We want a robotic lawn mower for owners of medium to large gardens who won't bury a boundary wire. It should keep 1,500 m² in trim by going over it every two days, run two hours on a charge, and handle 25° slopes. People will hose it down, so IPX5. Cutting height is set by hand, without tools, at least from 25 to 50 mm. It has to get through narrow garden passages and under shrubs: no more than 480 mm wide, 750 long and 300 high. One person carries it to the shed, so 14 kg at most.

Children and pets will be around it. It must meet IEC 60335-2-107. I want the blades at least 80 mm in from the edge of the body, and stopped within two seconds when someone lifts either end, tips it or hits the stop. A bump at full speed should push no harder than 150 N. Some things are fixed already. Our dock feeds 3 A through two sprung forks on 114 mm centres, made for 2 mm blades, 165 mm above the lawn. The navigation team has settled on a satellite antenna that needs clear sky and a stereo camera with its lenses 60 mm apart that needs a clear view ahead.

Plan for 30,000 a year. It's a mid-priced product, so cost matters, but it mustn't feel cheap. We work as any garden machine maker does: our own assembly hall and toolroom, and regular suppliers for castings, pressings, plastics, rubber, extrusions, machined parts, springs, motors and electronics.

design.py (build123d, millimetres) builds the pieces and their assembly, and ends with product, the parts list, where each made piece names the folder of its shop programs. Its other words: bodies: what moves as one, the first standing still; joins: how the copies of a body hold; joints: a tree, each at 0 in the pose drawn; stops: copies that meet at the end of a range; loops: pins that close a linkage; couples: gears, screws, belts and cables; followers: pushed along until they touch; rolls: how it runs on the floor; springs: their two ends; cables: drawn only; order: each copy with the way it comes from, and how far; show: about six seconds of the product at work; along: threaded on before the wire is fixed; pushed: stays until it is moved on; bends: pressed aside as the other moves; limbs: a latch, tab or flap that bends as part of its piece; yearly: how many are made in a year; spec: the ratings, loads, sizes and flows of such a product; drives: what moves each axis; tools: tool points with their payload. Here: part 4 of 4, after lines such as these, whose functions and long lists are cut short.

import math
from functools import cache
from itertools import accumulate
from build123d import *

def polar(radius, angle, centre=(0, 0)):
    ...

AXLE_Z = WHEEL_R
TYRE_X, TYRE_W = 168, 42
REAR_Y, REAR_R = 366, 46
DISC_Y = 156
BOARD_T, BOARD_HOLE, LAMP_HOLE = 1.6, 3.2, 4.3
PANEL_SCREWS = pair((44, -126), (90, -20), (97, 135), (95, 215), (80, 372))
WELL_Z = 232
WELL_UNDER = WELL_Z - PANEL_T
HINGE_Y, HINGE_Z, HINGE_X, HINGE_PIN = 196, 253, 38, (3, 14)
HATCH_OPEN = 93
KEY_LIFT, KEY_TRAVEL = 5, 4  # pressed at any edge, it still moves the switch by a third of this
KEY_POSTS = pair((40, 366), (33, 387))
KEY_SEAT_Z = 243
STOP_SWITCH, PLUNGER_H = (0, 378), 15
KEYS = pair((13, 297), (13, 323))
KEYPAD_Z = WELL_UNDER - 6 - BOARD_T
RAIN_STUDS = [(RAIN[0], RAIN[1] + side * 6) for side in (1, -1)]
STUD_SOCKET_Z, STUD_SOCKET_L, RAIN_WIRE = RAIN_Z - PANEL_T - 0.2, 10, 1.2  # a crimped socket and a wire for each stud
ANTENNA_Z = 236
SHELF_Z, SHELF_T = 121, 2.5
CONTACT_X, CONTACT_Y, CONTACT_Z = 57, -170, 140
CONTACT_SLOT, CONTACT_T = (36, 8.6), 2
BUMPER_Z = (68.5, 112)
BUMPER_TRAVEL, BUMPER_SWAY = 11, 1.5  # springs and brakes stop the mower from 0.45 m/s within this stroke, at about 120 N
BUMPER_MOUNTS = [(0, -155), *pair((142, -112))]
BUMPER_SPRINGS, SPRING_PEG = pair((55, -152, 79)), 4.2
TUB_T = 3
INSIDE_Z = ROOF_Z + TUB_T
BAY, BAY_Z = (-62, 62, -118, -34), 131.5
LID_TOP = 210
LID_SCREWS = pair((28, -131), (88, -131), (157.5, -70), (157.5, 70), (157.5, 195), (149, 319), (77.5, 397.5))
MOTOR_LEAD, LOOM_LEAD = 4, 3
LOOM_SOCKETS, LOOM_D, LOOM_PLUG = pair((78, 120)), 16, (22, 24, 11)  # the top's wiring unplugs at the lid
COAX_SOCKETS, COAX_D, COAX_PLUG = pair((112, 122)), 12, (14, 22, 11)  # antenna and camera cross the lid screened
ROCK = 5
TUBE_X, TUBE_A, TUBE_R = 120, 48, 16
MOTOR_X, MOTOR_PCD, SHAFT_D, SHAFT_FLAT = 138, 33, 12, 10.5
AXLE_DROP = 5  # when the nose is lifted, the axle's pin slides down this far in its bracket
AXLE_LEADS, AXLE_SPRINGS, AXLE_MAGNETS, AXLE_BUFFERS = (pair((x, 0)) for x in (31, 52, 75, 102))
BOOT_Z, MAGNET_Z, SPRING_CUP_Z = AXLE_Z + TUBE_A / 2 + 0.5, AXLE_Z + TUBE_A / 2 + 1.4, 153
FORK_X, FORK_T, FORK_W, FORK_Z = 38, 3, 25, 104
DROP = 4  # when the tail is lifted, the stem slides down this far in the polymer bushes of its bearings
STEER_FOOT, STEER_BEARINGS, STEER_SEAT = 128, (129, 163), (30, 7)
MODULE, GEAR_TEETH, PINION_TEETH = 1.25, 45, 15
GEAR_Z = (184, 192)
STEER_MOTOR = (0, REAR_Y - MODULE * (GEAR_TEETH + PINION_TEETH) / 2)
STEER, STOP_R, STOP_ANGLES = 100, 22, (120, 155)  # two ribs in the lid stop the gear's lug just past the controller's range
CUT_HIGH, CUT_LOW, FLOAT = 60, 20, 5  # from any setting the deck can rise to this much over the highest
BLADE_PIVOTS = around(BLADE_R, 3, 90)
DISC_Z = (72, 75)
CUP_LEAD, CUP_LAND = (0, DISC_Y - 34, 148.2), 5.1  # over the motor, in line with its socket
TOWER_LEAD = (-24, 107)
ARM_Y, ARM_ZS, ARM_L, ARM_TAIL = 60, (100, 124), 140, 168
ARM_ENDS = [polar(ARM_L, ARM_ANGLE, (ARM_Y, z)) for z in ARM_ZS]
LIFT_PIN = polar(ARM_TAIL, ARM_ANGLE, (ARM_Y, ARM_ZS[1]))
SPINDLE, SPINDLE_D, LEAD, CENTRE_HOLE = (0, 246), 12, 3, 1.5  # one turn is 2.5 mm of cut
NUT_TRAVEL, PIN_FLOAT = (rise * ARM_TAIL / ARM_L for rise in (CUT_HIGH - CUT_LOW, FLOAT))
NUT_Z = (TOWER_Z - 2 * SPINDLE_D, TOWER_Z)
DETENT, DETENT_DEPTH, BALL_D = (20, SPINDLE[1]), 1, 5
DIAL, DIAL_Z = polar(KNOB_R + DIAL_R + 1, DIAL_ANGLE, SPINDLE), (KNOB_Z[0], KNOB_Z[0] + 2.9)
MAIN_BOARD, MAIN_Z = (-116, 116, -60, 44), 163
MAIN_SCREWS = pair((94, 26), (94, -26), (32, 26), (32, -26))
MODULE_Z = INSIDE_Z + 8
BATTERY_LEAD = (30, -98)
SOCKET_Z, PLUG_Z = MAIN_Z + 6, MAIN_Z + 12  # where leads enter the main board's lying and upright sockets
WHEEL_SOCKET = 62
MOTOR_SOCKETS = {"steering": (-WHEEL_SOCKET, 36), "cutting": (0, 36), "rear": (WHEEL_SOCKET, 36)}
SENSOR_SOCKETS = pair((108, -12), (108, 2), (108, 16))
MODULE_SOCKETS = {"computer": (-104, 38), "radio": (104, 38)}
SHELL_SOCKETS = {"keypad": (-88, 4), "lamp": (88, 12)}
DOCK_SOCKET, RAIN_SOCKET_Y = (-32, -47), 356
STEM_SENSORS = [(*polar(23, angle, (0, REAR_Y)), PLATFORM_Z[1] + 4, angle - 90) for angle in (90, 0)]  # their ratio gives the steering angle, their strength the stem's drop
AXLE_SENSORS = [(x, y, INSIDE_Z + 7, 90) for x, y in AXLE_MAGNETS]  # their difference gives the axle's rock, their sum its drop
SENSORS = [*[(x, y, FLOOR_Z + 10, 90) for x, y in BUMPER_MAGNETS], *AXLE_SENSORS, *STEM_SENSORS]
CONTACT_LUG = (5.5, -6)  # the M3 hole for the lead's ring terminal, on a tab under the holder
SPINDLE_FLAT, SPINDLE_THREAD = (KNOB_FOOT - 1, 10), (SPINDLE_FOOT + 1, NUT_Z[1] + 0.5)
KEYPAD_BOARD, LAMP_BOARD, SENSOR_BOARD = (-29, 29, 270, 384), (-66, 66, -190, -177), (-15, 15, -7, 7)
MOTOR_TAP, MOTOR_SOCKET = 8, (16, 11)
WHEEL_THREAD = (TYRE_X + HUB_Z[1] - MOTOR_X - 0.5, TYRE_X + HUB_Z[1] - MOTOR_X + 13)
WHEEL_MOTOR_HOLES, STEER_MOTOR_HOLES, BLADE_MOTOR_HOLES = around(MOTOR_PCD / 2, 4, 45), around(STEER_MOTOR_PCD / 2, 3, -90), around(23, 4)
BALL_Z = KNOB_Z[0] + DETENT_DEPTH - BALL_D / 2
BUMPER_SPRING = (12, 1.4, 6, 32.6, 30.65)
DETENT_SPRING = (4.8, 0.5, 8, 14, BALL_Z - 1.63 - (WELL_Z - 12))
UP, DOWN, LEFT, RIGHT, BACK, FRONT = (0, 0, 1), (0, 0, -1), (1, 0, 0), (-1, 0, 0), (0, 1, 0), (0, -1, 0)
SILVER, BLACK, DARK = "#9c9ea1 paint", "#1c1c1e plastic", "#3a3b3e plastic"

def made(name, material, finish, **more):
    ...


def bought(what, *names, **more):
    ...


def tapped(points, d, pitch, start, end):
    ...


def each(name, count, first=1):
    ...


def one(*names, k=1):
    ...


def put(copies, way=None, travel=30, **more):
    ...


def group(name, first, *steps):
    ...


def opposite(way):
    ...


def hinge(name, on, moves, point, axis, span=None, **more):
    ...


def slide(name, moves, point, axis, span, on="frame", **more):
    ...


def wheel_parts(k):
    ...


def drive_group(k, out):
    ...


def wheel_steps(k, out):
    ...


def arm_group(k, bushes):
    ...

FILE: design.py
def lead(d, *points):
    """A cable through ([body], x, y, z, [direction]); where no direction is given it runs smoothly on."""
    rows = [p if isinstance(p[0], str) else ("frame", *p) for p in points]
    spots = [Vector(row[1:4]) for row in rows]
    ways = [Vector(row[4]) if len(row) > 4 else (spots[k + 1] - spots[k]).normalized() + (spots[k] - spots[k - 1]).normalized() for k, row in enumerate(rows)]
    return {"d": d, "finish": "black rubber", "through": [[row[0], tuple(spot), tuple(way.normalized())] for row, spot, way in zip(rows, spots, ways)]}


def into(socket, radius, side=BACK):
    """The last bend of a lead, from this side down into an upright socket of the main board."""
    x, y = socket
    return [(x + side[0] * radius, y + side[1] * radius, PLUG_Z + radius, opposite(side)), (x, y, PLUG_Z, DOWN)]


def to_plug(place, size, column=0, side=FRONT):
    """The end of a lead that comes from this side into a plug on the lid."""
    x, y = place
    return [(x + 5 * column, y + side[1] * (size[1] / 2 + out), LID_TOP + 8, opposite(side)) for out in (6, 0)]


def from_socket(place, column, z, way=FRONT):
    """The start of a lead under one of the lid's sockets, and its bend to this level."""
    x, y, radius = place[0] + 4 * column, place[1], 11
    return [(x, y, LID_TOP - 8, DOWN), (x, y, z + radius, DOWN), (x, y + way[1] * radius, z, way)]


def slack(x, y, z, radius, heading, side):
    """A service loop: one turn to the left (1) or right (-1) that starts here with this heading and ends just above."""
    centre = polar(radius, heading + side * 90, (x, y))
    return [(*polar(radius, heading + side * (turn - 90), centre), z + turn / 100, (*polar(1, heading + side * turn), 0)) for turn in range(0, 361, 90)]

def axle_loop(side):
    """A wheel motor's lead makes a turn inside the axle, which gives as the axle drops and lets its plug reach the housing's open end."""
    turn = [(28, -8, 0, -0.6, -0.75, -0.25), (12, -13, -11, -0.7, 0.4, -0.55), (5, 4, -17, 0.15, 1, 0.05), (16, 17, -8, 0.7, 0.1, 0.7), (27, 8, 7, 0.4, -0.6, 0.65)]
    return [("axle", side * x, y, AXLE_Z + z, (side * u, v, w)) for x, y, z, u, v, w in turn]


STAINLESS = {"material": "stainless steel 304", "finish": "stainless steel"}
BLACKENED = {**STAINLESS, "finish": "blackened steel"}
RUBBER = {"material": "rubber EPDM", "finish": "black rubber"}
FOAM = {"material": "foam", "finish": "dark grey foam"}  # closed-cell EPDM sponge
WHEEL_MOTOR = "brushless geared motor 40 mm, 18 V 30 W, three stages 169:1, shouldered shaft, with Hall sensors and a socket for its lead"
STEERING_MOTOR = "brushless geared motor 28 mm, 18 V 8 W, two stages 51:1, with Hall sensors"
HUB_MOTOR = "brushless geared hub motor 80 mm, 18 V 20 W, with Hall sensors, sealed, on a flying lead with a round 9 mm in-line plug"
CUTTING_MOTOR = "brushless motor 57 mm, 18 V 70 W, with Hall sensors, two sealed bearings and a socket for its lead"
SWITCH = "sealed changeover plunger switch with board pins, 30 V 0.1 A, trips at 0.6 mm of 5 mm travel"
LOWER_BUSHES, UPPER_BUSHES = each("Arm bush", 4), each("Arm bush", 6, 5)
KNOB_TURN = 360 * NUT_TRAVEL / LEAD
STEM_LEAD_Z = STEM_SENSORS[0][2] + BOARD_T + 1.4

product = {
    "name": "Robotic lawn mower",
    "yearly": 30000,
    "pieces": {
        **made("Tub", "PP-GF30", BLACK), **made("Lid", "PP-GF30", BLACK),
        **made("Shell", "ASA", SILVER), **made("Nose", "ASA", SILVER), **made("Pod cap", "ASA", SILVER),
        **made("Light strip", "PC", "#ffffff plastic"), **made("Top panel", "ASA", DARK),
        **made("Hatch", "PC", "#08080a plastic"), **made("Antenna window", "PC", "#08080a plastic"), **made("Pod face", "PC", "#08080a plastic"),
        **made("Pod body", "ASA", BLACK), **made("Stop key", "ASA", "#e0231e plastic"), **made("Knob", "ASA", DARK), **made("Dial", "acetal (POM)", "white plastic"), **made("Keymat", "silicone", "clear"),
        **made("Contact holder", "PA6-GF30", BLACK), **made("Contact blade", "brass C260", "nickel", threads=tapped([CONTACT_LUG], 3, 0.5, CONTACT_T, 0)), **made("Rain stud", **STAINLESS),
        **made("Bumper", "PP", BLACK), **made("Bumper tray", "ASA", BLACK), **made("Bumper mount", "acetal (POM)", DARK),
        **made("Apron", "PP", BLACK), **made("Skirt", "PP", BLACK), **made("Tail handle", "ASA", DARK), **made("Comb", "PA6", "#b9bbbd plastic"),
        **made("Battery hatch", "PP-GF30", BLACK), **made("Service hatch", "PP-GF30", BLACK),
        **made("Battery gasket", **FOAM), **made("Service gasket", **FOAM), **made("Cap gasket", **FOAM), **made("Battery pad", **FOAM),
        **made("Axle housing", "PA6-GF30", BLACK), **made("Axle cap", "PA6-GF30", BLACK),
        **made("Pivot bracket", "galvanised steel DX51D", "zinc steel"), **made("Pivot pin", "cold-heading steel C10C", "zinc steel"),
        **made("Rim", "PP-GF30", BLACK), **made("Tyre", "TPU", "#2e2e30 rubber"), **made("Wheel ring", "ASA", "#f0542a plastic"), **made("Wheel cover", "ASA", BLACK), **made("Wheel cap", "PP", BLACK),
        **made("Wheel insert", "sintered stainless steel", "stainless steel"), **made("Wheel spacer", "stainless steel 303", "stainless steel"),
        **made("Steering housing", "PA6-GF30", BLACK), **made("Steering gear", "PA6", "white plastic"), **made("Pinion", "sintered steel", "blackened steel"),
        **made("Stem", "mild steel S235", "nickel"), **made("Fork", "mild steel S235", "nickel"), **made("Rear tyre", "rubber NR", "#2e2e30 rubber"),
        **made("Guard", "PP-GF30", BLACK), **made("Motor cup", "PA6-GF30", BLACK), **made("Disc", "PA6-GF30", BLACK), **made("Hub", "aluminium 6061-T6", "aluminium"),
        **made("Blade", "stainless steel 420", "stainless steel"), **made("Blade screw", "bolt steel 23MnB4", "blackened steel"),
        **made("Hanger", "galvanised steel DX51D", "zinc steel"), **made("Arm", "galvanised steel DX51D", "zinc steel"),
        **made("Front pin", "cold-heading steel C10C", "zinc steel"), **made("Rear pin", "cold-heading steel C10C", "zinc steel"),
        **made("Height screw", "stainless steel 303", "stainless steel", threads=[{"male": True, "d": SPINDLE_D, "pitch": LEAD, "from": [0, 0, SPINDLE_THREAD[0]], "to": [0, 0, SPINDLE_THREAD[1]]}]),
        **made("Height nut", "acetal (POM)", "white plastic", threads=tapped([(0, 0)], SPINDLE_D, LEAD, *NUT_Z)), **made("Carriage", "acetal (POM)", "white plastic"),
        **made("Axle spring", **STAINLESS), **made("Bumper spring", **BLACKENED), **made("Key spring", **STAINLESS), **made("Detent spring", **STAINLESS),
        **made("Main board", "FR4", "green"), **made("Keypad board", "FR4", "green"), **made("Lamp board", "FR4", "green"), **made("Sensor board", "FR4", "green"),
        **made("Heat spreader", "aluminium 5052-H32", "aluminium"),
        **bought(WHEEL_MOTOR, "Wheel gearmotor", material="steel", finish="steel", grams=560, threads=tapped(WHEEL_MOTOR_HOLES, 3, 0.5, 0, -MOTOR_TAP)),
        **bought(WHEEL_MOTOR, "Wheel shaft", material="steel", finish="steel", grams=70, threads=[{"male": True, "d": 8, "pitch": 1.25, "from": [0, 0, WHEEL_THREAD[1]], "to": [0, 0, WHEEL_THREAD[0]]}]),
        **bought(STEERING_MOTOR, "Steering gearmotor", material="steel", finish="steel", grams=165, threads=tapped(STEER_MOTOR_HOLES, 3, 0.5, 0, -MOTOR_TAP)),
        **bought(STEERING_MOTOR, "Steering shaft", material="steel", finish="steel", grams=10),
        **bought(HUB_MOTOR, "Hub motor", material="aluminium", finish="black paint", grams=680),
        **bought(HUB_MOTOR, "Hub motor axle", material="steel", finish="zinc steel", grams=120, threads=[{"male": True, "d": 10, "pitch": 1.5, "from": [0, 0, side * 62], "to": [0, 0, side * FORK_X]} for side in (1, -1)]),
        **bought(CUTTING_MOTOR, "Cutting motor", material="steel", finish="aluminium", grams=495, threads=tapped(BLADE_MOTOR_HOLES, 4, 0.7, 0, -MOTOR_TAP)),
        **bought(CUTTING_MOTOR, "Cutting shaft", material="steel", finish="steel", grams=15),
        **bought("lithium-ion battery pack 18 V 5 Ah, 5S2P, with protection board, thermistor and socket", "Battery", material="ABS", finish="blue plastic", grams=680),
        **bought("stereo camera module 5 V 1 W, 60 mm base, sealed, video and power on one coaxial lead", "Stereo camera", material="aluminium", finish="#27406e paint", grams=45),
        **bought("active GNSS patch antenna with ground plane, potted", "Antenna", material="ceramic", finish="#c9b79c plastic", grams=40),
        **bought("vision computer module 5 TOPS, 5 V 5 W", "Vision computer", material="FR4", finish="steel", grams=65),
        **bought("RTK receiver module with LoRa, Wi-Fi and Bluetooth, 5 V 1 W", "Radio module", material="FR4", finish="steel", grams=35),
        **bought(SWITCH, "Stop switch", material="PBT", finish="black plastic", grams=2), **bought(SWITCH, "Switch plunger", material="acetal", finish="red plastic", grams=0.2),
        **bought("silicone O-ring, 3 mm cord, 40 Shore", "Lid seal", material="silicone", finish="#b5482f rubber", grams=13),
        **bought("cable grommet 16 mm for a 3 mm wall", "Tub grommet", grams=1.6, **RUBBER), **bought("cable grommet 16 mm for a 5 mm wall", "Cup grommet", grams=2.1, **RUBBER),
        **bought("bellows grommet 16 mm, barbed at both ends, 0.9 mm wall, 50 Shore, 10 mm stroke", "Axle boot", grams=3.5, **RUBBER), **bought("ribbed cable seal 10 mm", "Stem plug", grams=0.7, **RUBBER),
        **bought("cellular polyurethane buffer spring 16x6x26, 25 N/mm", "Axle buffer", material="foam", finish="#d9c48a foam", grams=2.5),
        **bought("sealed snap-in panel socket 16 mm, 18 ways, 5 A", "Loom socket", material="PBT", finish="black plastic", grams=7),
        **bought("sealed right-angle latching plug, 18 ways, 5 A", "Loom plug", material="PBT", finish="black plastic", grams=8),
        **bought("sealed snap-in FAKRA bulkhead socket 12 mm, 50 ohm", "Coax socket", material="PBT", finish="blue plastic", grams=6),
        **bought("sealed right-angle FAKRA plug, 50 ohm", "Coax plug", material="PBT", finish="blue plastic", grams=6),
        **bought("crimp ring terminal M3, 1 mm2", "Ring terminal", material="copper", finish="nickel", grams=0.6),
        **bought("crimp socket contact for a 3 mm pin, 0.14 mm2", "Stud socket", material="phosphor bronze", finish="nickel", grams=0.3),
        **bought("floating snap-in blind-mate battery plug, keyed, 3 ways, 15 A", "Battery plug", material="PA6", finish="yellow plastic", grams=5),
        **bought("bonded sealing washer M4", "Pivot washer", "Hanger washer", grams=0.3, **STAINLESS), **bought("bonded sealing washer M3", "Gearmotor washer", grams=0.1, **BLACKENED),
        **bought("flanged polymer plain bearing 10x12x9", "Pivot bush", material="PA6", finish="dark grey plastic", grams=0.7),
        **bought("flanged polymer plain bearing 15x17x9", "Stem bush", material="PA6", finish="dark grey plastic", grams=0.8),
        **bought("flanged polymer plain bearing 6x8x3.5", "Arm bush", material="PA6", finish="dark grey plastic", grams=0.2),
        **bought("push-on retaining clip for a 16 mm shaft", "Knob clip", grams=1.3, **STAINLESS), **bought("grooved pin ISO 8741 3x14", "Hinge pin", grams=0.8, **STAINLESS),
        **bought("snap-in membrane vent 9 mm", "Vent", material="PA6", finish="grey plastic", grams=1),
        **bought("lip seal 15x21x4", "Wheel seal", material="rubber NBR", finish="black rubber", grams=2), **bought("lip seal 18x26x5", "Stem seal", material="rubber NBR", finish="black rubber", grams=3),
        **bought("ring magnet 27x21x4, magnetised across", "Angle magnet", material="NdFeB", finish="nickel", grams=7),
        **bought("BEARING 6801", "Wheel bearing outer", "Wheel bearing inner"),
        **bought("sealed ball bearing 6903-2RS, 17x30x7", "Stem bearing outer", "Stem bearing inner", material="steel", finish="steel", grams=9),
        **bought("TAPPING 3.9x13", "Lid screw", "Shell screw", "Nose screw", "Apron screw", "Contact screw", "Bumper screw", "Mount screw", "Skirt screw", "Handle screw", "Battery screw", "Comb screw", "Steering screw", "Cup screw", **BLACKENED),
        **bought("TAPPING 2.9x9.5", "Panel screw", "Key screw", "Pod screw", "Camera screw", "Service screw", "Board screw", "Computer screw", "Cap screw", "Cover screw", **BLACKENED),
        **bought("TAPPING 2.9x8", "Keypad screw", "Antenna screw", "Radio screw", "Sensor screw", "Dial screw", **STAINLESS),
        # These machine screws, and the blade screws, come with a dry locking patch on the thread
        **bought("ISO7045 M3x8", "Gearmotor screw", "Steering motor screw", **BLACKENED), **bought("ISO7045 M4x8", "Cutting motor screw", **STAINLESS), **bought("ISO7045 M3x4", "Terminal screw", **STAINLESS),
        **bought("ISO7045 M4x10", "Pivot screw", "Hanger screw", "Disc screw", **STAINLESS), **bought("ISO4026 M5x12", "Set screw", **STAINLESS),
        **bought("CLINCH M4", "Pivot nut", "Hanger nut"), **bought("INSERT M4x8", "Blade insert"),
        **bought("ISO7040 M8", "Wheel nut"), **bought("ISO7089 M8", "Wheel washer"), **bought("ISO7040 M10", "Axle nut"), **bought("ISO7089 M10", "Axle washer"), **bought("ISO7089 M4", "Key washer", "Dial washer", **STAINLESS),
        **bought("DIN6799 5", "Front clip", "Rear clip", **STAINLESS), **bought("DIN6799 8", "Pivot clip", **STAINLESS), **bought("DIN6799 9", "Screw clip", **STAINLESS), **bought("DIN6799 12", "Stem clip"),
        **bought("ORING 12x2", "Screw seal"), **bought("ORING 61x2", "Cup seal"), **bought("ORING 52x1.5", "Motor seal"), **bought("BALL 5", "Detent ball", **STAINLESS), **bought("ORING 6x1.5", "Drag ring"),
        **bought("MAGNET 6x3", "Hatch magnet", "Catch magnet"), **bought("MAGNET 10x5", "Axle magnet"), **bought("MAGNET 8x2", "Bumper magnet"),
    },
    "bodies": {
        "frame": ["Tub-1"],
        "pivot": one("Pivot pin", "Pivot clip"),
        "axle": ["Axle housing-1", *(copy for name in ("Pivot bush", "Axle magnet", "Axle buffer", "Axle boot", "Cap gasket", "Axle cap", "Wheel gearmotor", "Wheel bearing outer", "Wheel seal") for copy in each(name, 2)), *each("Cap screw", 8), *each("Gearmotor screw", 8), *each("Gearmotor washer", 8)],
        "left wheel": wheel_parts(1),
        "right wheel": wheel_parts(2),
        "lower race": one("Stem bearing inner", "Stem bush"),
        "upper race": one("Stem bearing inner", "Stem bush", k=2),
        "fork": [*one("Stem", "Stem plug", "Fork", "Steering gear", "Angle magnet", "Stem clip", "Hub motor axle"), *each("Axle washer", 2), *each("Axle nut", 2)],
        "rear wheel": one("Hub motor", "Rear tyre"),
        "pinion": one("Steering shaft", "Pinion"),
        "lower arm": ["Arm-1", *LOWER_BUSHES],
        "upper arm": ["Arm-2", *UPPER_BUSHES, "Rear pin-3", "Rear clip-3"],
        "deck": [*one("Motor cup", "Guard", "Cup seal", "Motor seal", "Cup grommet", "Cutting motor"), *each("Cup screw", 4), *each("Cutting motor screw", 4), *each("Rear pin", 2), *each("Rear clip", 2)],
        "disc": [*one("Cutting shaft", "Hub", "Set screw", "Disc"), *each("Disc screw", 3), *each("Blade insert", 3), *each("Blade screw", 3)],
        **{f"blade {k}": [f"Blade-{k}"] for k in (1, 2, 3)},
        "knob": ["Height screw-1", "Knob-1", "Knob clip-1", *each("Screw clip", 3)],
        "dial": ["Dial-1"],
        "nut": ["Height nut-1"],
        "carriage": ["Carriage-1"],
        "ball": ["Detent ball-1"],
        "hatch": ["Hatch-1", *each("Hinge pin", 2), *each("Hatch magnet", 2)],
        "stop key": ["Stop key-1", *each("Key washer", 4), *each("Key screw", 4)],
        "plunger": ["Switch plunger-1"],
        "bumper": ["Bumper-1", "Bumper tray-1", *each("Bumper screw", 3), *each("Bumper magnet", 2)],
    },
    "joins": [
        *([copy, "Tub-1", "snap"] for copy in one("Tub grommet", "Battery plug")), *([copy, "Lid-1", "snap"] for copy in ["Vent-1", *each("Loom socket", 2), *each("Coax socket", 2)]), ["Cup grommet-1", "Motor cup-1", "snap"],
        ["Stem seal-1", "Tub-1", "press"], ["Stem plug-1", "Stem-1", "press"], ["Knob clip-1", "Knob-1", "press"],
        ["Light strip-1", "Nose-1", "glue"], ["Pod body-1", "Pod cap-1", "glue"], ["Pod face-1", "Pod body-1", "glue"], ["Antenna window-1", "Pod cap-1", "glue"],
        ["Stop switch-1", "Keypad board-1", "solder"], ["Stem-1", "Fork-1", "weld"], ["Rear tyre-1", "Hub motor-1", "glue"], ["Battery pad-1", "Battery-1", "glue"],
        ["Pinion-1", "Steering shaft-1", "glue"], ["Angle magnet-1", "Steering gear-1", "glue"], *([copy, "Axle housing-1", "snap"] for copy in each("Axle boot", 2)),
        *([*one(a, b, k=k), how] for k in (1, 2) for a, b, how in (
            ("Contact holder", "Contact blade", "overmould"), ("Rim", "Wheel insert", "overmould"), ("Tyre", "Rim", "overmould"), ("Wheel cap", "Wheel cover", "snap"),
            ("Wheel seal", "Axle cap", "press"), ("Wheel bearing outer", "Axle cap", "press"), ("Wheel bearing inner", "Wheel shaft", "press"), ("Stem bush", "Stem bearing inner", "press"), ("Stud socket", "Rain stud", "press"))),
        *([*one(f"{kind} plug", f"{kind} socket", k=k), "press"] for kind in ("Loom", "Coax") for k in (1, 2)),  # they latch
        *([f"{a}-{k}", f"{b}-1", "press"] for k in (1, 2) for a, b in (("Rain stud", "Top panel"), ("Hinge pin", "Hatch"), ("Pivot bush", "Axle housing"), ("Axle buffer", "Axle housing"), ("Stem bearing outer", "Steering housing"))),
        *([f"{a}-{k}", f"{b}-1", "glue"] for k in (1, 2) for a, b in (("Catch magnet", "Top panel"), ("Hatch magnet", "Hatch"), ("Bumper magnet", "Bumper tray"), ("Axle magnet", "Axle housing"))),
        *([copy, "Pivot bracket-1", "press"] for copy in each("Pivot nut", 4)), *([copy, "Hanger-1", "press"] for copy in each("Hanger nut", 4)),
        *([copy, "Disc-1", "press"] for copy in each("Blade insert", 3)),  # knurled, and melted in with heat
        *([copy, "Arm-1", "press"] for copy in LOWER_BUSHES), *([copy, "Arm-2", "press"] for copy in UPPER_BUSHES),
    ],
    "joints": [
        slide("axle drop", "pivot", (0, 0, AXLE_Z), DOWN, (0, AXLE_DROP), holds_by="load", lifted=True),
        hinge("rock", "pivot", "axle", (0, 0, AXLE_Z), BACK, (-ROCK, ROCK), lifted=True),
        hinge("left wheel", "axle", "left wheel", (TYRE_X, 0, AXLE_Z), LEFT),
        hinge("right wheel", "axle", "right wheel", (-TYRE_X, 0, AXLE_Z), LEFT),
        hinge("steering", "frame", "lower race", (0, REAR_Y, STEER_BEARINGS[0]), UP, (-STEER, STEER)),
        hinge("upper race", "frame", "upper race", (0, REAR_Y, STEER_BEARINGS[1]), UP),  # it turns with the stem too
        slide("drop", "fork", (0, REAR_Y, STEER_BEARINGS[0]), DOWN, (0, DROP), on="lower race", holds_by="load", lifted=True),
        hinge("pinion", "frame", "pinion", (*STEER_MOTOR, GEAR_Z[0]), UP),
        hinge("rear wheel", "fork", "rear wheel", (0, REAR_Y, REAR_R), LEFT),
        hinge("knob", "frame", "knob", (*SPINDLE, WELL_Z), UP, (0, KNOB_TURN), holds_by=["Detent ball-1", "Knob-1"]),
        hinge("dial", "frame", "dial", (*DIAL, WELL_Z), UP, holds_by=["Drag ring-1", "Dial-1"]),
        slide("nut", "nut", (*SPINDLE, NUT_Z[0]), UP, (-NUT_TRAVEL, 0)),
        slide("float", "carriage", (*SPINDLE, NUT_Z[1]), UP, (0, PIN_FLOAT), on="nut", holds_by="load"),  # at the highest setting; it grows as the deck is set lower
        slide("detent", "ball", (*DETENT, BALL_Z), UP, (-DETENT_DEPTH - 0.2, 0)),
        hinge("upper arm", "frame", "upper arm", (0, ARM_Y, ARM_ZS[1]), LEFT),
        hinge("lower arm", "frame", "lower arm", (0, ARM_Y, ARM_ZS[0]), LEFT),
        hinge("deck", "upper arm", "deck", (0, *ARM_ENDS[1]), LEFT),
        hinge("disc", "deck", "disc", (0, DISC_Y, DISC_Z[1]), UP),
        *(hinge(f"blade {k}", "disc", f"blade {k}", (x, DISC_Y + y, CUT_HIGH), UP) for k, (x, y) in enumerate(BLADE_PIVOTS, 1)),
        hinge("hatch", "frame", "hatch", (0, HINGE_Y, HINGE_Z), LEFT, (0, HATCH_OPEN), holds_by="hand"),  # magnets hold it shut, and open it leans past centre
        slide("stop key", "stop key", (*STOP_SWITCH, WELL_Z), DOWN, (0, KEY_TRAVEL)),
        slide("plunger", "plunger", (*STOP_SWITCH, WELL_Z), DOWN, (0, KEY_TRAVEL)),
        slide("bumper", "bumper", (*BUMPER_MOUNTS[0], BUMPER_Z[0]), BACK, (0, BUMPER_TRAVEL)),  # struck at a corner it also turns, by about a degree
    ],
    "limbs": [  # the keys sink straight down on their webs
        {"name": f"key {k}", "of": "Keymat-1", "box": [(x - 6.5, y - 6.5, WELL_UNDER - 1.3), (x + 6.5, y + 6.5, WELL_Z + 3)], "at": (x, y + 6.5, WELL_UNDER - 0.6), "axis": LEFT, "range": (0, 4)}
        for k, (x, y) in enumerate(KEYS, 1)
    ],
    "stops": [
        *({"joint": "rock", "at": end, "between": ["Axle housing-1", "Tub-1"]} for end in (-ROCK, ROCK)),
        *({"joint": "axle drop", "at": end, "between": ["Pivot pin-1", "Pivot bracket-1"]} for end in (0, AXLE_DROP)),
        {"joint": "nut", "at": 0, "between": ["Height nut-1", "Tub-1"]}, {"joint": "nut", "at": -NUT_TRAVEL, "between": ["Height nut-1", "Screw clip-1"]},
        {"joint": "float", "at": 0, "between": ["Carriage-1", "Height nut-1"]}, {"joint": "float", "at": PIN_FLOAT, "between": ["Motor cup-1", "Tub-1"]},
        {"joint": "drop", "at": 0, "between": ["Stem-1", "Stem bush-1"]}, {"joint": "drop", "at": DROP, "between": ["Steering gear-1", "Stem bush-2"]},
        {"joint": "hatch", "at": 0, "between": ["Hatch-1", "Top panel-1"]}, {"joint": "hatch", "at": HATCH_OPEN, "between": ["Hatch-1", "Top panel-1"]},
        {"joint": "stop key", "at": 0, "between": ["Key washer-1", "Top panel-1"]}, {"joint": "stop key", "at": KEY_TRAVEL, "between": ["Stop key-1", "Top panel-1"]},
        *({"joint": "bumper", "at": end, "between": ["Bumper tray-1", "Bumper mount-1"]} for end in (0, BUMPER_TRAVEL)),
    ],
    "loops": [{"between": ["lower arm", "deck"], "at": (0, *ARM_ENDS[0]), "axis": LEFT}, {"between": ["carriage", "upper arm"], "type": "slot", "at": (0, *LIFT_PIN), "axis": LEFT, "along": BACK}],
    "couples": [
        {"follows": "pinion", "drive": "steering", "ratio": -GEAR_TEETH / PINION_TEETH, "between": ["Pinion-1", "Steering gear-1"]},
        {"follows": "nut", "drive": "knob", "ratio": -LEAD / 360, "between": ["Height nut-1", "Height screw-1"]},
    ],
    "followers": [
        {"joint": "plunger", "between": ["Switch plunger-1", "Stop key-1"], "toward": -1}, {"joint": "detent", "between": ["Detent ball-1", "Knob-1"], "toward": 1},
        {"joint": "dial", "between": ["Dial-1", "Knob-1"], "pushed": True},
    ],
    "bends": [[copy, "Tub-1"] for copy in each("Axle boot", 2) + each("Axle buffer", 2)],
    "springs": [
        *({"copy": f"Axle spring-{k}", "from": ["axle", (*p, AXLE_Z + TUBE_A / 2)], "to": ["frame", (*p, SPRING_CUP_Z)]} for k, p in enumerate(AXLE_SPRINGS, 1)),
        *({"copy": f"Bumper spring-{k}", "from": ["bumper", (x, y, z)], "to": ["frame", (x, y + BUMPER_SPRING[4], z)]} for k, (x, y, z) in enumerate(BUMPER_SPRINGS, 1)),
        *({"copy": f"Key spring-{k}", "from": ["frame", (*p, WELL_Z)], "to": ["stop key", (*p, KEY_SEAT_Z)]} for k, p in enumerate(KEY_POSTS, 1)),
        {"copy": "Detent spring-1", "from": ["frame", (*DETENT, WELL_Z - 12)], "to": ["ball", (*DETENT, WELL_Z - 12 + DETENT_SPRING[4])]},
    ],
    "rolls": {"along": FRONT, "wheels": [["left wheel", "Tyre-1"], ["right wheel", "Tyre-2"], ["rear wheel", "Rear tyre-1"]]},
    "drives": [
        *({"joint": name, "by": one("Wheel gearmotor", "Wheel shaft", k=k), "rated": 3.6, "peak": 7, "speed": 250} for k, name in ((1, "left wheel"), (2, "right wheel"))),
        {"joint": "rear wheel", "by": ["Hub motor axle-1", "Hub motor-1"], "rated": 1.1, "peak": 2.5, "speed": 560},
        {"joint": "steering", "by": ["Steering gearmotor-1", "Steering shaft-1"], "rated": 2.5, "peak": 4, "speed": 90},
        {"joint": "disc", "by": ["Cutting motor-1", "Cutting shaft-1"], "rated": 0.28, "peak": 0.45, "speed": 13800},
    ],
    "tools": [{"on": "Disc-1", "at": (0, DISC_Y, CUT_HIGH), "payload_kg": 0}],
    # Supply: the battery's 18 V (21 V full) reaches the main board by its plug, its lead and a 10 A fuse, then a MOSFET main switch that the power key or the dock
    # turns on and the controller holds; off, nothing is fed. The controller holds the sum of the drives to 8 A. The dock charges the pack with 3 A through the two
    # contact blades, a surge clamp, a diode that leaves the blades dead, a MOSFET and a shunt; the controller senses the dock and ends or holds off the charge.
    # A bleed resistor across the blades takes the diode's leakage. A step-down converter, fed through a diode each by the main switch and by the dock,
    # gives 5 V, 2 A for computer, camera, receiver and lamp; regulators give 12 V, 0.1 A for the gates and 3.3 V, 0.2 A for the logic.
    # Drivers: five three-phase MOSFET bridges (5 A, 8 A peak, each with its gate driver and shunt) on the main board, one for each motor, each on an 8-core lead with
    # the phases and the Hall sensors; they brake by shorting the phases. The stop switch's two contacts and its latch cut all their high sides until the start key
    # is pressed; lift at either end, tilt and a bump stop them through the controller.
    # Inputs, on 3-core leads: two Hall boards for the bumper, two for the axle's rock and drop, two for the stem's angle and drop. Keys, stop switch and rain studs
    # are on the keypad's lead. Camera and antenna go by coaxial leads and bulkheads to computer and receiver, and these on to the main board.
    # Every lead of the top and of the lid has a loop, so that either lifts by 150 with its plugs in.
    "cables": [
        lead(MOTOR_LEAD, (*BATTERY_LEAD, BAY_Z + TUB_T + 4, UP), (*BATTERY_LEAD, SOCKET_Z - 20, UP), (BATTERY_LEAD[0], BATTERY_LEAD[1] + 20, SOCKET_Z, BACK), (BATTERY_LEAD[0], MAIN_BOARD[2], SOCKET_Z, BACK)),
        *(lead(
            MOTOR_LEAD, ("axle", s * (MOTOR_X - 95), 0, AXLE_Z, (-s, 0, 0)), *axle_loop(s), ("axle", x, 0, BOOT_Z, UP), (x, 0, INSIDE_Z - 4, UP), (x, 0, INSIDE_Z + 2, UP), (s * 27, -13, INSIDE_Z + 14, (-s * 0.3, -1, 0)),
            (s * 24, -34, 156), (s * 40, -52, 152), (s * 60, -62, 146), (s * 78, -78, 146, (s * 0.5, -1, 0.2)), (s * 72, -84, 164, (-s * 0.5, 0.6, 0.6)), (s * WHEEL_SOCKET, MAIN_BOARD[2] - 6, SOCKET_Z, BACK), (s * WHEEL_SOCKET, MAIN_BOARD[2], SOCKET_Z, BACK),
        ) for s, (x, _) in zip((1, -1), AXLE_LEADS)),
        lead(
            MOTOR_LEAD, ("deck", 0, DISC_Y - MOTOR_SOCKET[0] / 2, CUP_LEAD[2], FRONT), ("deck", 0, CUP_LEAD[1] - 1, CUP_LEAD[2], FRONT), (14, TOWER_LEAD[1], 146, (1, 0, -0.2)), (28, TOWER_LEAD[1], 131, DOWN), (12, TOWER_LEAD[1], 115, RIGHT),
            (TOWER_LEAD[0] + 16, TOWER_LEAD[1], 115, RIGHT), (*TOWER_LEAD, 131, UP), (*TOWER_LEAD, 180, UP), (-18, 92, 195, (0.3, -1, 0)), *into(MOTOR_SOCKETS["cutting"], 13),
        ),
        lead(
            MOTOR_LEAD, ("fork", -35.5, REAR_Y, REAR_R + 7, UP), ("fork", -35.5, REAR_Y, 86, UP), ("fork", -23.5, REAR_Y, 98, LEFT), ("fork", -12, REAR_Y, 98, LEFT), ("fork", 0, REAR_Y, 110, UP),
            (0, REAR_Y, 191, UP), (0, REAR_Y - 13, 204, FRONT), (20, 315, 200), (32, 280, 192, FRONT), (36, 120, 192, FRONT), *into(MOTOR_SOCKETS["rear"], 13),
        ),
        lead(MOTOR_LEAD, (-14, STEER_MOTOR[1], 128, RIGHT), (-30, 316, 134), (-38, 296, 160), (-38, 272, 185, FRONT), (-42, 120, 190, FRONT), *into(MOTOR_SOCKETS["steering"], 13)),
        *(lead(2.5, (x - 4, y, z + BOARD_T, UP), (x - 4, y, 150, UP), (s * 123, -56, 174), (s * 127, -24, 182, BACK), *into(SENSOR_SOCKETS[k], 8, (s, 0, 0))) for k, (s, (x, y, z, _)) in enumerate(zip((1, -1), SENSORS))),
        *(lead(
            2.5, (x - 4, y, z + BOARD_T + 2.6, (s, 0, 0)), (s * 88, y, 158.3, (s, 0, 0)), (s * 116, y, 158.3, (s, 0, 0)), (s * 128, y + 1, 171, UP), *into(SENSOR_SOCKETS[k], 8, (s, 0, 0)),
        ) for k, (s, (x, y, z, _)) in enumerate(zip((1, -1), AXLE_SENSORS), 2)),
        lead(2.5, (-4, REAR_Y + 27, STEM_LEAD_Z, RIGHT), (-17, 392.5, 178.2), (-40, 383, 179), (-70, 340, 186), (-125, 260, 182), (-134, 150, 180), (-130, 40, 182), *into(SENSOR_SOCKETS[5], 8, RIGHT)),
        lead(2.5, (27, REAR_Y, STEM_LEAD_Z, LEFT), (42, 365, 179), (70, 340, 186), (125, 260, 182), (134, 150, 180), (130, 40, 182), *into(SENSOR_SOCKETS[4], 8, LEFT)),
        lead(LOOM_LEAD, (-100, 114, MODULE_Z + 6, FRONT), (-102, 90, 165), (-104, 66, 180), *into(MODULE_SOCKETS["computer"], 10)),
        lead(LOOM_LEAD, (100, 116, MODULE_Z + 4, FRONT), (102, 90, 163), (104, 66, 180), *into(MODULE_SOCKETS["radio"], 10)),
        *(lead(LOOM_LEAD, *start, *slack(s * 34, 36, 225, 26, 90 - s * 90, s), (s * 80, 46, 227), (s * 110, 82, 221), *to_plug(place, COAX_PLUG)) for s, place, start in (
            (1, COAX_SOCKETS[0], [(8, 5, ANTENNA_Z - BOARD_T, DOWN), (11, 17, 224.5, (0.4, 1, 0))]), (-1, COAX_SOCKETS[1], [(-10, -73, 222, BACK), (-12, -30, 219), (-13, 12, 224, BACK)]),
        )),
        *(lead(
            LOOM_LEAD, *from_socket(place, 0, 188, BACK), (s * 112, 205, 188, BACK), (s * 92, 225, 186, (-s, 0, 0)), (s * 72, 205, 184, FRONT), (s * 100, 152, top + 12, FRONT), (s * 100, 140, top, DOWN),
        ) for s, place, top in zip((1, -1), COAX_SOCKETS, (MODULE_Z + 8, MODULE_Z + 14))),
        lead(LOOM_LEAD, (0, KEYPAD_BOARD[2], KEYPAD_Z + 3.8, FRONT), (-24, 252, 221), (-66, 228, 216), *slack(-80, 190, 214, 26, 270, 1), *to_plug(LOOM_SOCKETS[1], LOOM_PLUG, 0, BACK)),
        *(lead(
            RAIN_WIRE, (*stud, STUD_SOCKET_Z - STUD_SOCKET_L, DOWN), (80 + s, 276, 224), (64 + s, 325, 220), *[(KEYPAD_BOARD[1] + out, RAIN_SOCKET_Y + s * RAIN_WIRE / 2, KEYPAD_Z + 3.8, RIGHT) for out in (12, 0)],
        ) for s, stud in zip((1, -1), RAIN_STUDS)),
        lead(
            LOOM_LEAD, (0, LAMP_BOARD[3] - 3.5, SHELF_Z + SHELF_T + BOARD_T, UP), (12, -170, 139), (19, -154, 152), (18, -140, 164), (20, -110, 180), (30, -60, 198), (52, 10, 209),
            *slack(71, 62, 211.5, 26, 90, 1), *to_plug(LOOM_SOCKETS[0], LOOM_PLUG, -1),
        ),
        *(lead(
            LOOM_LEAD, *from_socket(place, s, 189), *slack(s * 82, 84, 191, 18, 270, s), (s * 86, 44, 191), *into(SHELL_SOCKETS[name], 10),
        ) for s, place, name in zip((1, -1), LOOM_SOCKETS, ("lamp", "keypad"))),
        *(lead(
            LOOM_LEAD, *[(s * CONTACT_X + 3.2, CONTACT_Y + CONTACT_LUG[0] + y, CONTACT_Z + CONTACT_LUG[1], BACK) for y in (13, 18)], (s * 62, -135, 146, UP), (s * 65, -130, 162), (s * 74, -100, 182), (s * 76, -50, 197), (s * 80, 10, 212),
            *slack(s * 84, 62, 218.5, 26, 90, s), *to_plug(place, LOOM_PLUG, s),
        ) for s, place in zip((1, -1), LOOM_SOCKETS)),
        *(lead(
            LOOM_LEAD, *from_socket(place, -s, 180), *slack(s * 74, 90, 178, 18, 270, -s), (s * 74, 60, 184), (s * 74, 26, 192), (s * 20 - 20, -14, 188), *into((DOCK_SOCKET[0] + 2 * s, DOCK_SOCKET[1]), 10),
        ) for s, place in zip((1, -1), LOOM_SOCKETS)),
    ],
    "order": [
        put("Tub-1"), put(one("Tub grommet", "Stem seal"), UP, 80), put("Battery plug-1", DOWN, 100),
        group("service hatch", "Service hatch-1", put("Service gasket-1", UP)), put("@service hatch", DOWN, 60), put(each("Service screw", 4), DOWN, 70),
        group(
            "axle", "Axle housing-1",
            put("Pivot bush-1", BACK), put("Pivot bush-2", FRONT), put([copy for name in ("Axle magnet", "Axle buffer", "Axle spring", "Axle boot") for copy in each(name, 2)], UP),
            put("Cap gasket-1", LEFT), put("Cap gasket-2", RIGHT), drive_group(1, LEFT), drive_group(2, RIGHT), put("@drive 1", LEFT, 100), put("@drive 2", RIGHT, 100),
            put(each("Cap screw", 4), LEFT, 80), put(each("Cap screw", 4, 5), RIGHT, 80),
            group("bracket", "Pivot bracket-1", put(each("Pivot nut", 4), DOWN, 60)), put("@bracket", UP, 80), put("Pivot pin-1", FRONT, 70), put("Pivot clip-1", RIGHT),
        ),
        put("@axle", DOWN, 110), put(each("Pivot washer", 4), UP, 50), put(each("Pivot screw", 4), UP, 50),
        group(
            "deck", "Guard-1",
            put("Motor seal-1", UP), put(one("Cutting motor", "Cutting shaft"), UP), put(each("Cutting motor screw", 4), DOWN), put("Cup seal-1", UP, 70), put("Motor cup-1", UP, 80), put("Cup grommet-1", FRONT), put(each("Cup screw", 4), DOWN, 40),
            put("Hub-1", DOWN), put("Set screw-1", RIGHT),
            arm_group(1, LOWER_BUSHES), arm_group(2, UPPER_BUSHES), put("@arm 1", UP, 100), put("@arm 2", UP, 70),
            put(each("Rear pin", 2), RIGHT, 100), put(each("Rear clip", 2), FRONT, 12),
            group("hanger", "Hanger-1", put(each("Hanger nut", 4), DOWN, 80)), put("@hanger", UP, 90), put(each("Front pin", 2), RIGHT, 100), put(each("Front clip", 2), FRONT, 20),
            group("adjuster", "Height screw-1", put("Height nut-1", DOWN, 85), put("Screw clip-1", RIGHT), put("Carriage-1", UP, 145)), put("@adjuster", BACK, 50),
            put("Rear pin-3", RIGHT, 100), put("Rear clip-3", FRONT, 12),
        ),
        put("@deck", DOWN, 190), put(each("Hanger washer", 4), UP), put(each("Hanger screw", 4), UP), put("Screw seal-1", UP, 90), put(["Screw clip-2", "Screw clip-3"], RIGHT), put("Screw seal-2", UP, 60),
        group(
            "steering", "Steering housing-1",
            *(step for k, way in ((1, DOWN), (2, UP)) for step in (group(f"race {k}", one("Stem bearing outer", "Stem bearing inner", k=k), put(f"Stem bush-{k}", way)), put(f"@race {k}", way))),
            put(one("Steering gearmotor", "Steering shaft"), DOWN, 80), put(each("Steering motor screw", 3), UP), put("Pinion-1", UP), put(each("Sensor board", 2, 5), UP), put(each("Sensor screw", 4, 9), UP),
        ),
        put("@steering", UP, 90), put(each("Steering screw", 4), UP),
        group(
            "fork", "Fork-1", put("Stem-1", UP), put("Stem plug-1", DOWN, 90),
            group("hub motor", one("Hub motor", "Hub motor axle"), put("Rear tyre-1", LEFT, 100)), put("@hub motor", DOWN, 70),
            put("Axle washer-1", LEFT), put("Axle washer-2", RIGHT), put("Axle nut-1", LEFT), put("Axle nut-2", RIGHT),
        ),

        put("@fork", DOWN, 140), group("gear", "Steering gear-1", put("Angle magnet-1", DOWN)), put("@gear", UP), put("Stem clip-1", RIGHT),
        put(each("Sensor board", 4), UP, 90), put(each("Sensor screw", 8), UP, 90), put("Main board-1", UP), put(each("Board screw", len(MAIN_SCREWS)), UP),
        put(one("Heat spreader", "Radio module"), UP), put("Vision computer-1", UP), put(each("Computer screw", 4) + each("Radio screw", 4), UP),
        put("Lid seal-1", UP, 100), group("lid", "Lid-1", put(each("Loom socket", 2) + each("Coax socket", 2) + ["Vent-1"], UP)), put("@lid", UP, 110), put(each("Lid screw", len(LID_SCREWS)), UP, 80), put(each("Loom plug", 2) + each("Coax plug", 2), UP),
        group(
            "top", "Shell-1",
            *(step for k in (1, 2) for step in (group(f"contact {k}", f"Contact blade-{k}", put(f"Contact holder-{k}", DOWN), put(f"Ring terminal-{k}", LEFT), put(f"Terminal screw-{k}", LEFT)), put(f"@contact {k}", DOWN, 60))),  # each holder is moulded round its blade
            put(each("Contact screw", 2), DOWN, 40),
            put("Lamp board-1", DOWN), group("nose", "Nose-1", put("Light strip-1", UP, 60)), put("@nose", DOWN, 80), put(each("Nose screw", 4), DOWN, 60),
            group(
                "panel", "Top panel-1",
                put(each("Rain stud", 2) + each("Catch magnet", 2) + each("Key spring", 4) + ["Detent spring-1"], UP, 50), put("Detent ball-1", UP, 40), put("Knob-1", UP, 40), put("Knob clip-1", DOWN), put(each("Stud socket", 2), DOWN),
                put("Dial-1", UP, 40), put("Drag ring-1", UP, 40), put("Dial washer-1", UP, 40), put("Dial screw-1", UP, 40),
                group("hatch", "Hatch-1", put(each("Hatch magnet", 2), DOWN)), put("@hatch", UP), put("Hinge pin-1", path=[(-18, 0, 0), (0, 0, -50)]), put("Hinge pin-2", path=[(18, 0, 0), (0, 0, -50)]),
                put("Stop key-1", UP, 40), put(each("Key washer", 4), DOWN), put(each("Key screw", 4), DOWN),
                group("keypad", "Keypad board-1", put(one("Stop switch", "Switch plunger"), UP), put("Keymat-1", UP)), put("@keypad", DOWN, 40), put(each("Keypad screw", 4), DOWN),
                group(
                    "pod", "Pod cap-1", put("Antenna window-1", UP), put(one("Stereo camera", "Antenna"), DOWN, 40), put(each("Camera screw", 2) + each("Antenna screw", 2), DOWN, 40),
                    group("visor", "Pod body-1", put("Pod face-1", BACK, 100)), put("@visor", path=[(0, -8, -0.8), (0, 0, -50)]),
                ),
                put("@pod", UP, 70), put(each("Pod screw", 4), DOWN, 50),
            ),
            put("@panel", UP, 90), put(each("Panel screw", len(PANEL_SCREWS)), DOWN, 140),
        ),
        put("@top", UP, 150), put(each("Shell screw", 6), DOWN, 170), put("Apron-1", DOWN, 70), put(each("Apron screw", 2), DOWN, 70),
        group("skirt", "Skirt-1", put("Tail handle-1", UP), put(each("Handle screw", 2), DOWN, 90)), put("@skirt", path=[(0, 0, -11), (0, 16, 0), (0, 0, -150)]), put(each("Skirt screw", 6), DOWN, 90),
        group("bumper", "Bumper tray-1", put(each("Bumper magnet", 2), UP), put(each("Bumper spring", 2), BACK), put("Bumper-1", UP, 50), put(each("Bumper screw", 3), DOWN, 50)),
        put("@bumper", DOWN, 60), put(each("Bumper mount", 3), DOWN), put(each("Mount screw", 3), DOWN),
        *wheel_steps(1, LEFT), *wheel_steps(2, RIGHT),
        put("Comb-1", DOWN), put(each("Comb screw", 2), DOWN), group("battery", "Battery-1", put("Battery pad-1", UP)), put("@battery", DOWN, 70),
        group("battery hatch", "Battery hatch-1", put("Battery gasket-1", UP)), put("@battery hatch", DOWN), put(each("Battery screw", 4), DOWN),
        group("disc", "Disc-1", put(each("Blade insert", 3), UP), put(each("Blade", 3), DOWN), put(each("Blade screw", 3), DOWN)), put("@disc", DOWN, 40), put(each("Disc screw", 3), DOWN),
    ],
    "show": [
        {"move": {"hatch": 75}, "seconds": 0.6},
        {"move": {"knob": KNOB_TURN / 2, "float": 0}, "seconds": 1.4},
        {"move": {"hatch": 0}, "seconds": 0.5},
        {"move": {"roll": 225, "disc": 1080, "float": 5}, "seconds": 0.8, "steady": True},
        {"move": {"roll": 450, "disc": 2160, "float": 0}, "seconds": 0.8, "steady": True},
        {"move": {"bumper": BUMPER_TRAVEL}, "seconds": 0.2},
        {"move": {"roll": 300, "bumper": 0, "disc": 2880}, "seconds": 0.6, "steady": True},
        {"move": {"steering": 90, "disc": 3780}, "seconds": 0.8, "steady": True},
        {"move": {"steering": 0, "disc": 4680}, "seconds": 0.7, "steady": True},
        {"move": {"stop key": KEY_TRAVEL, "disc": 4860}, "seconds": 0.3},
    ],
    "spec": {"size": [425, 680, 260], "grams": 12000, "volts": 18, "watts": 45, "ip": 5, "run_hours": 2},  # IPX5, with no figure for dust
}
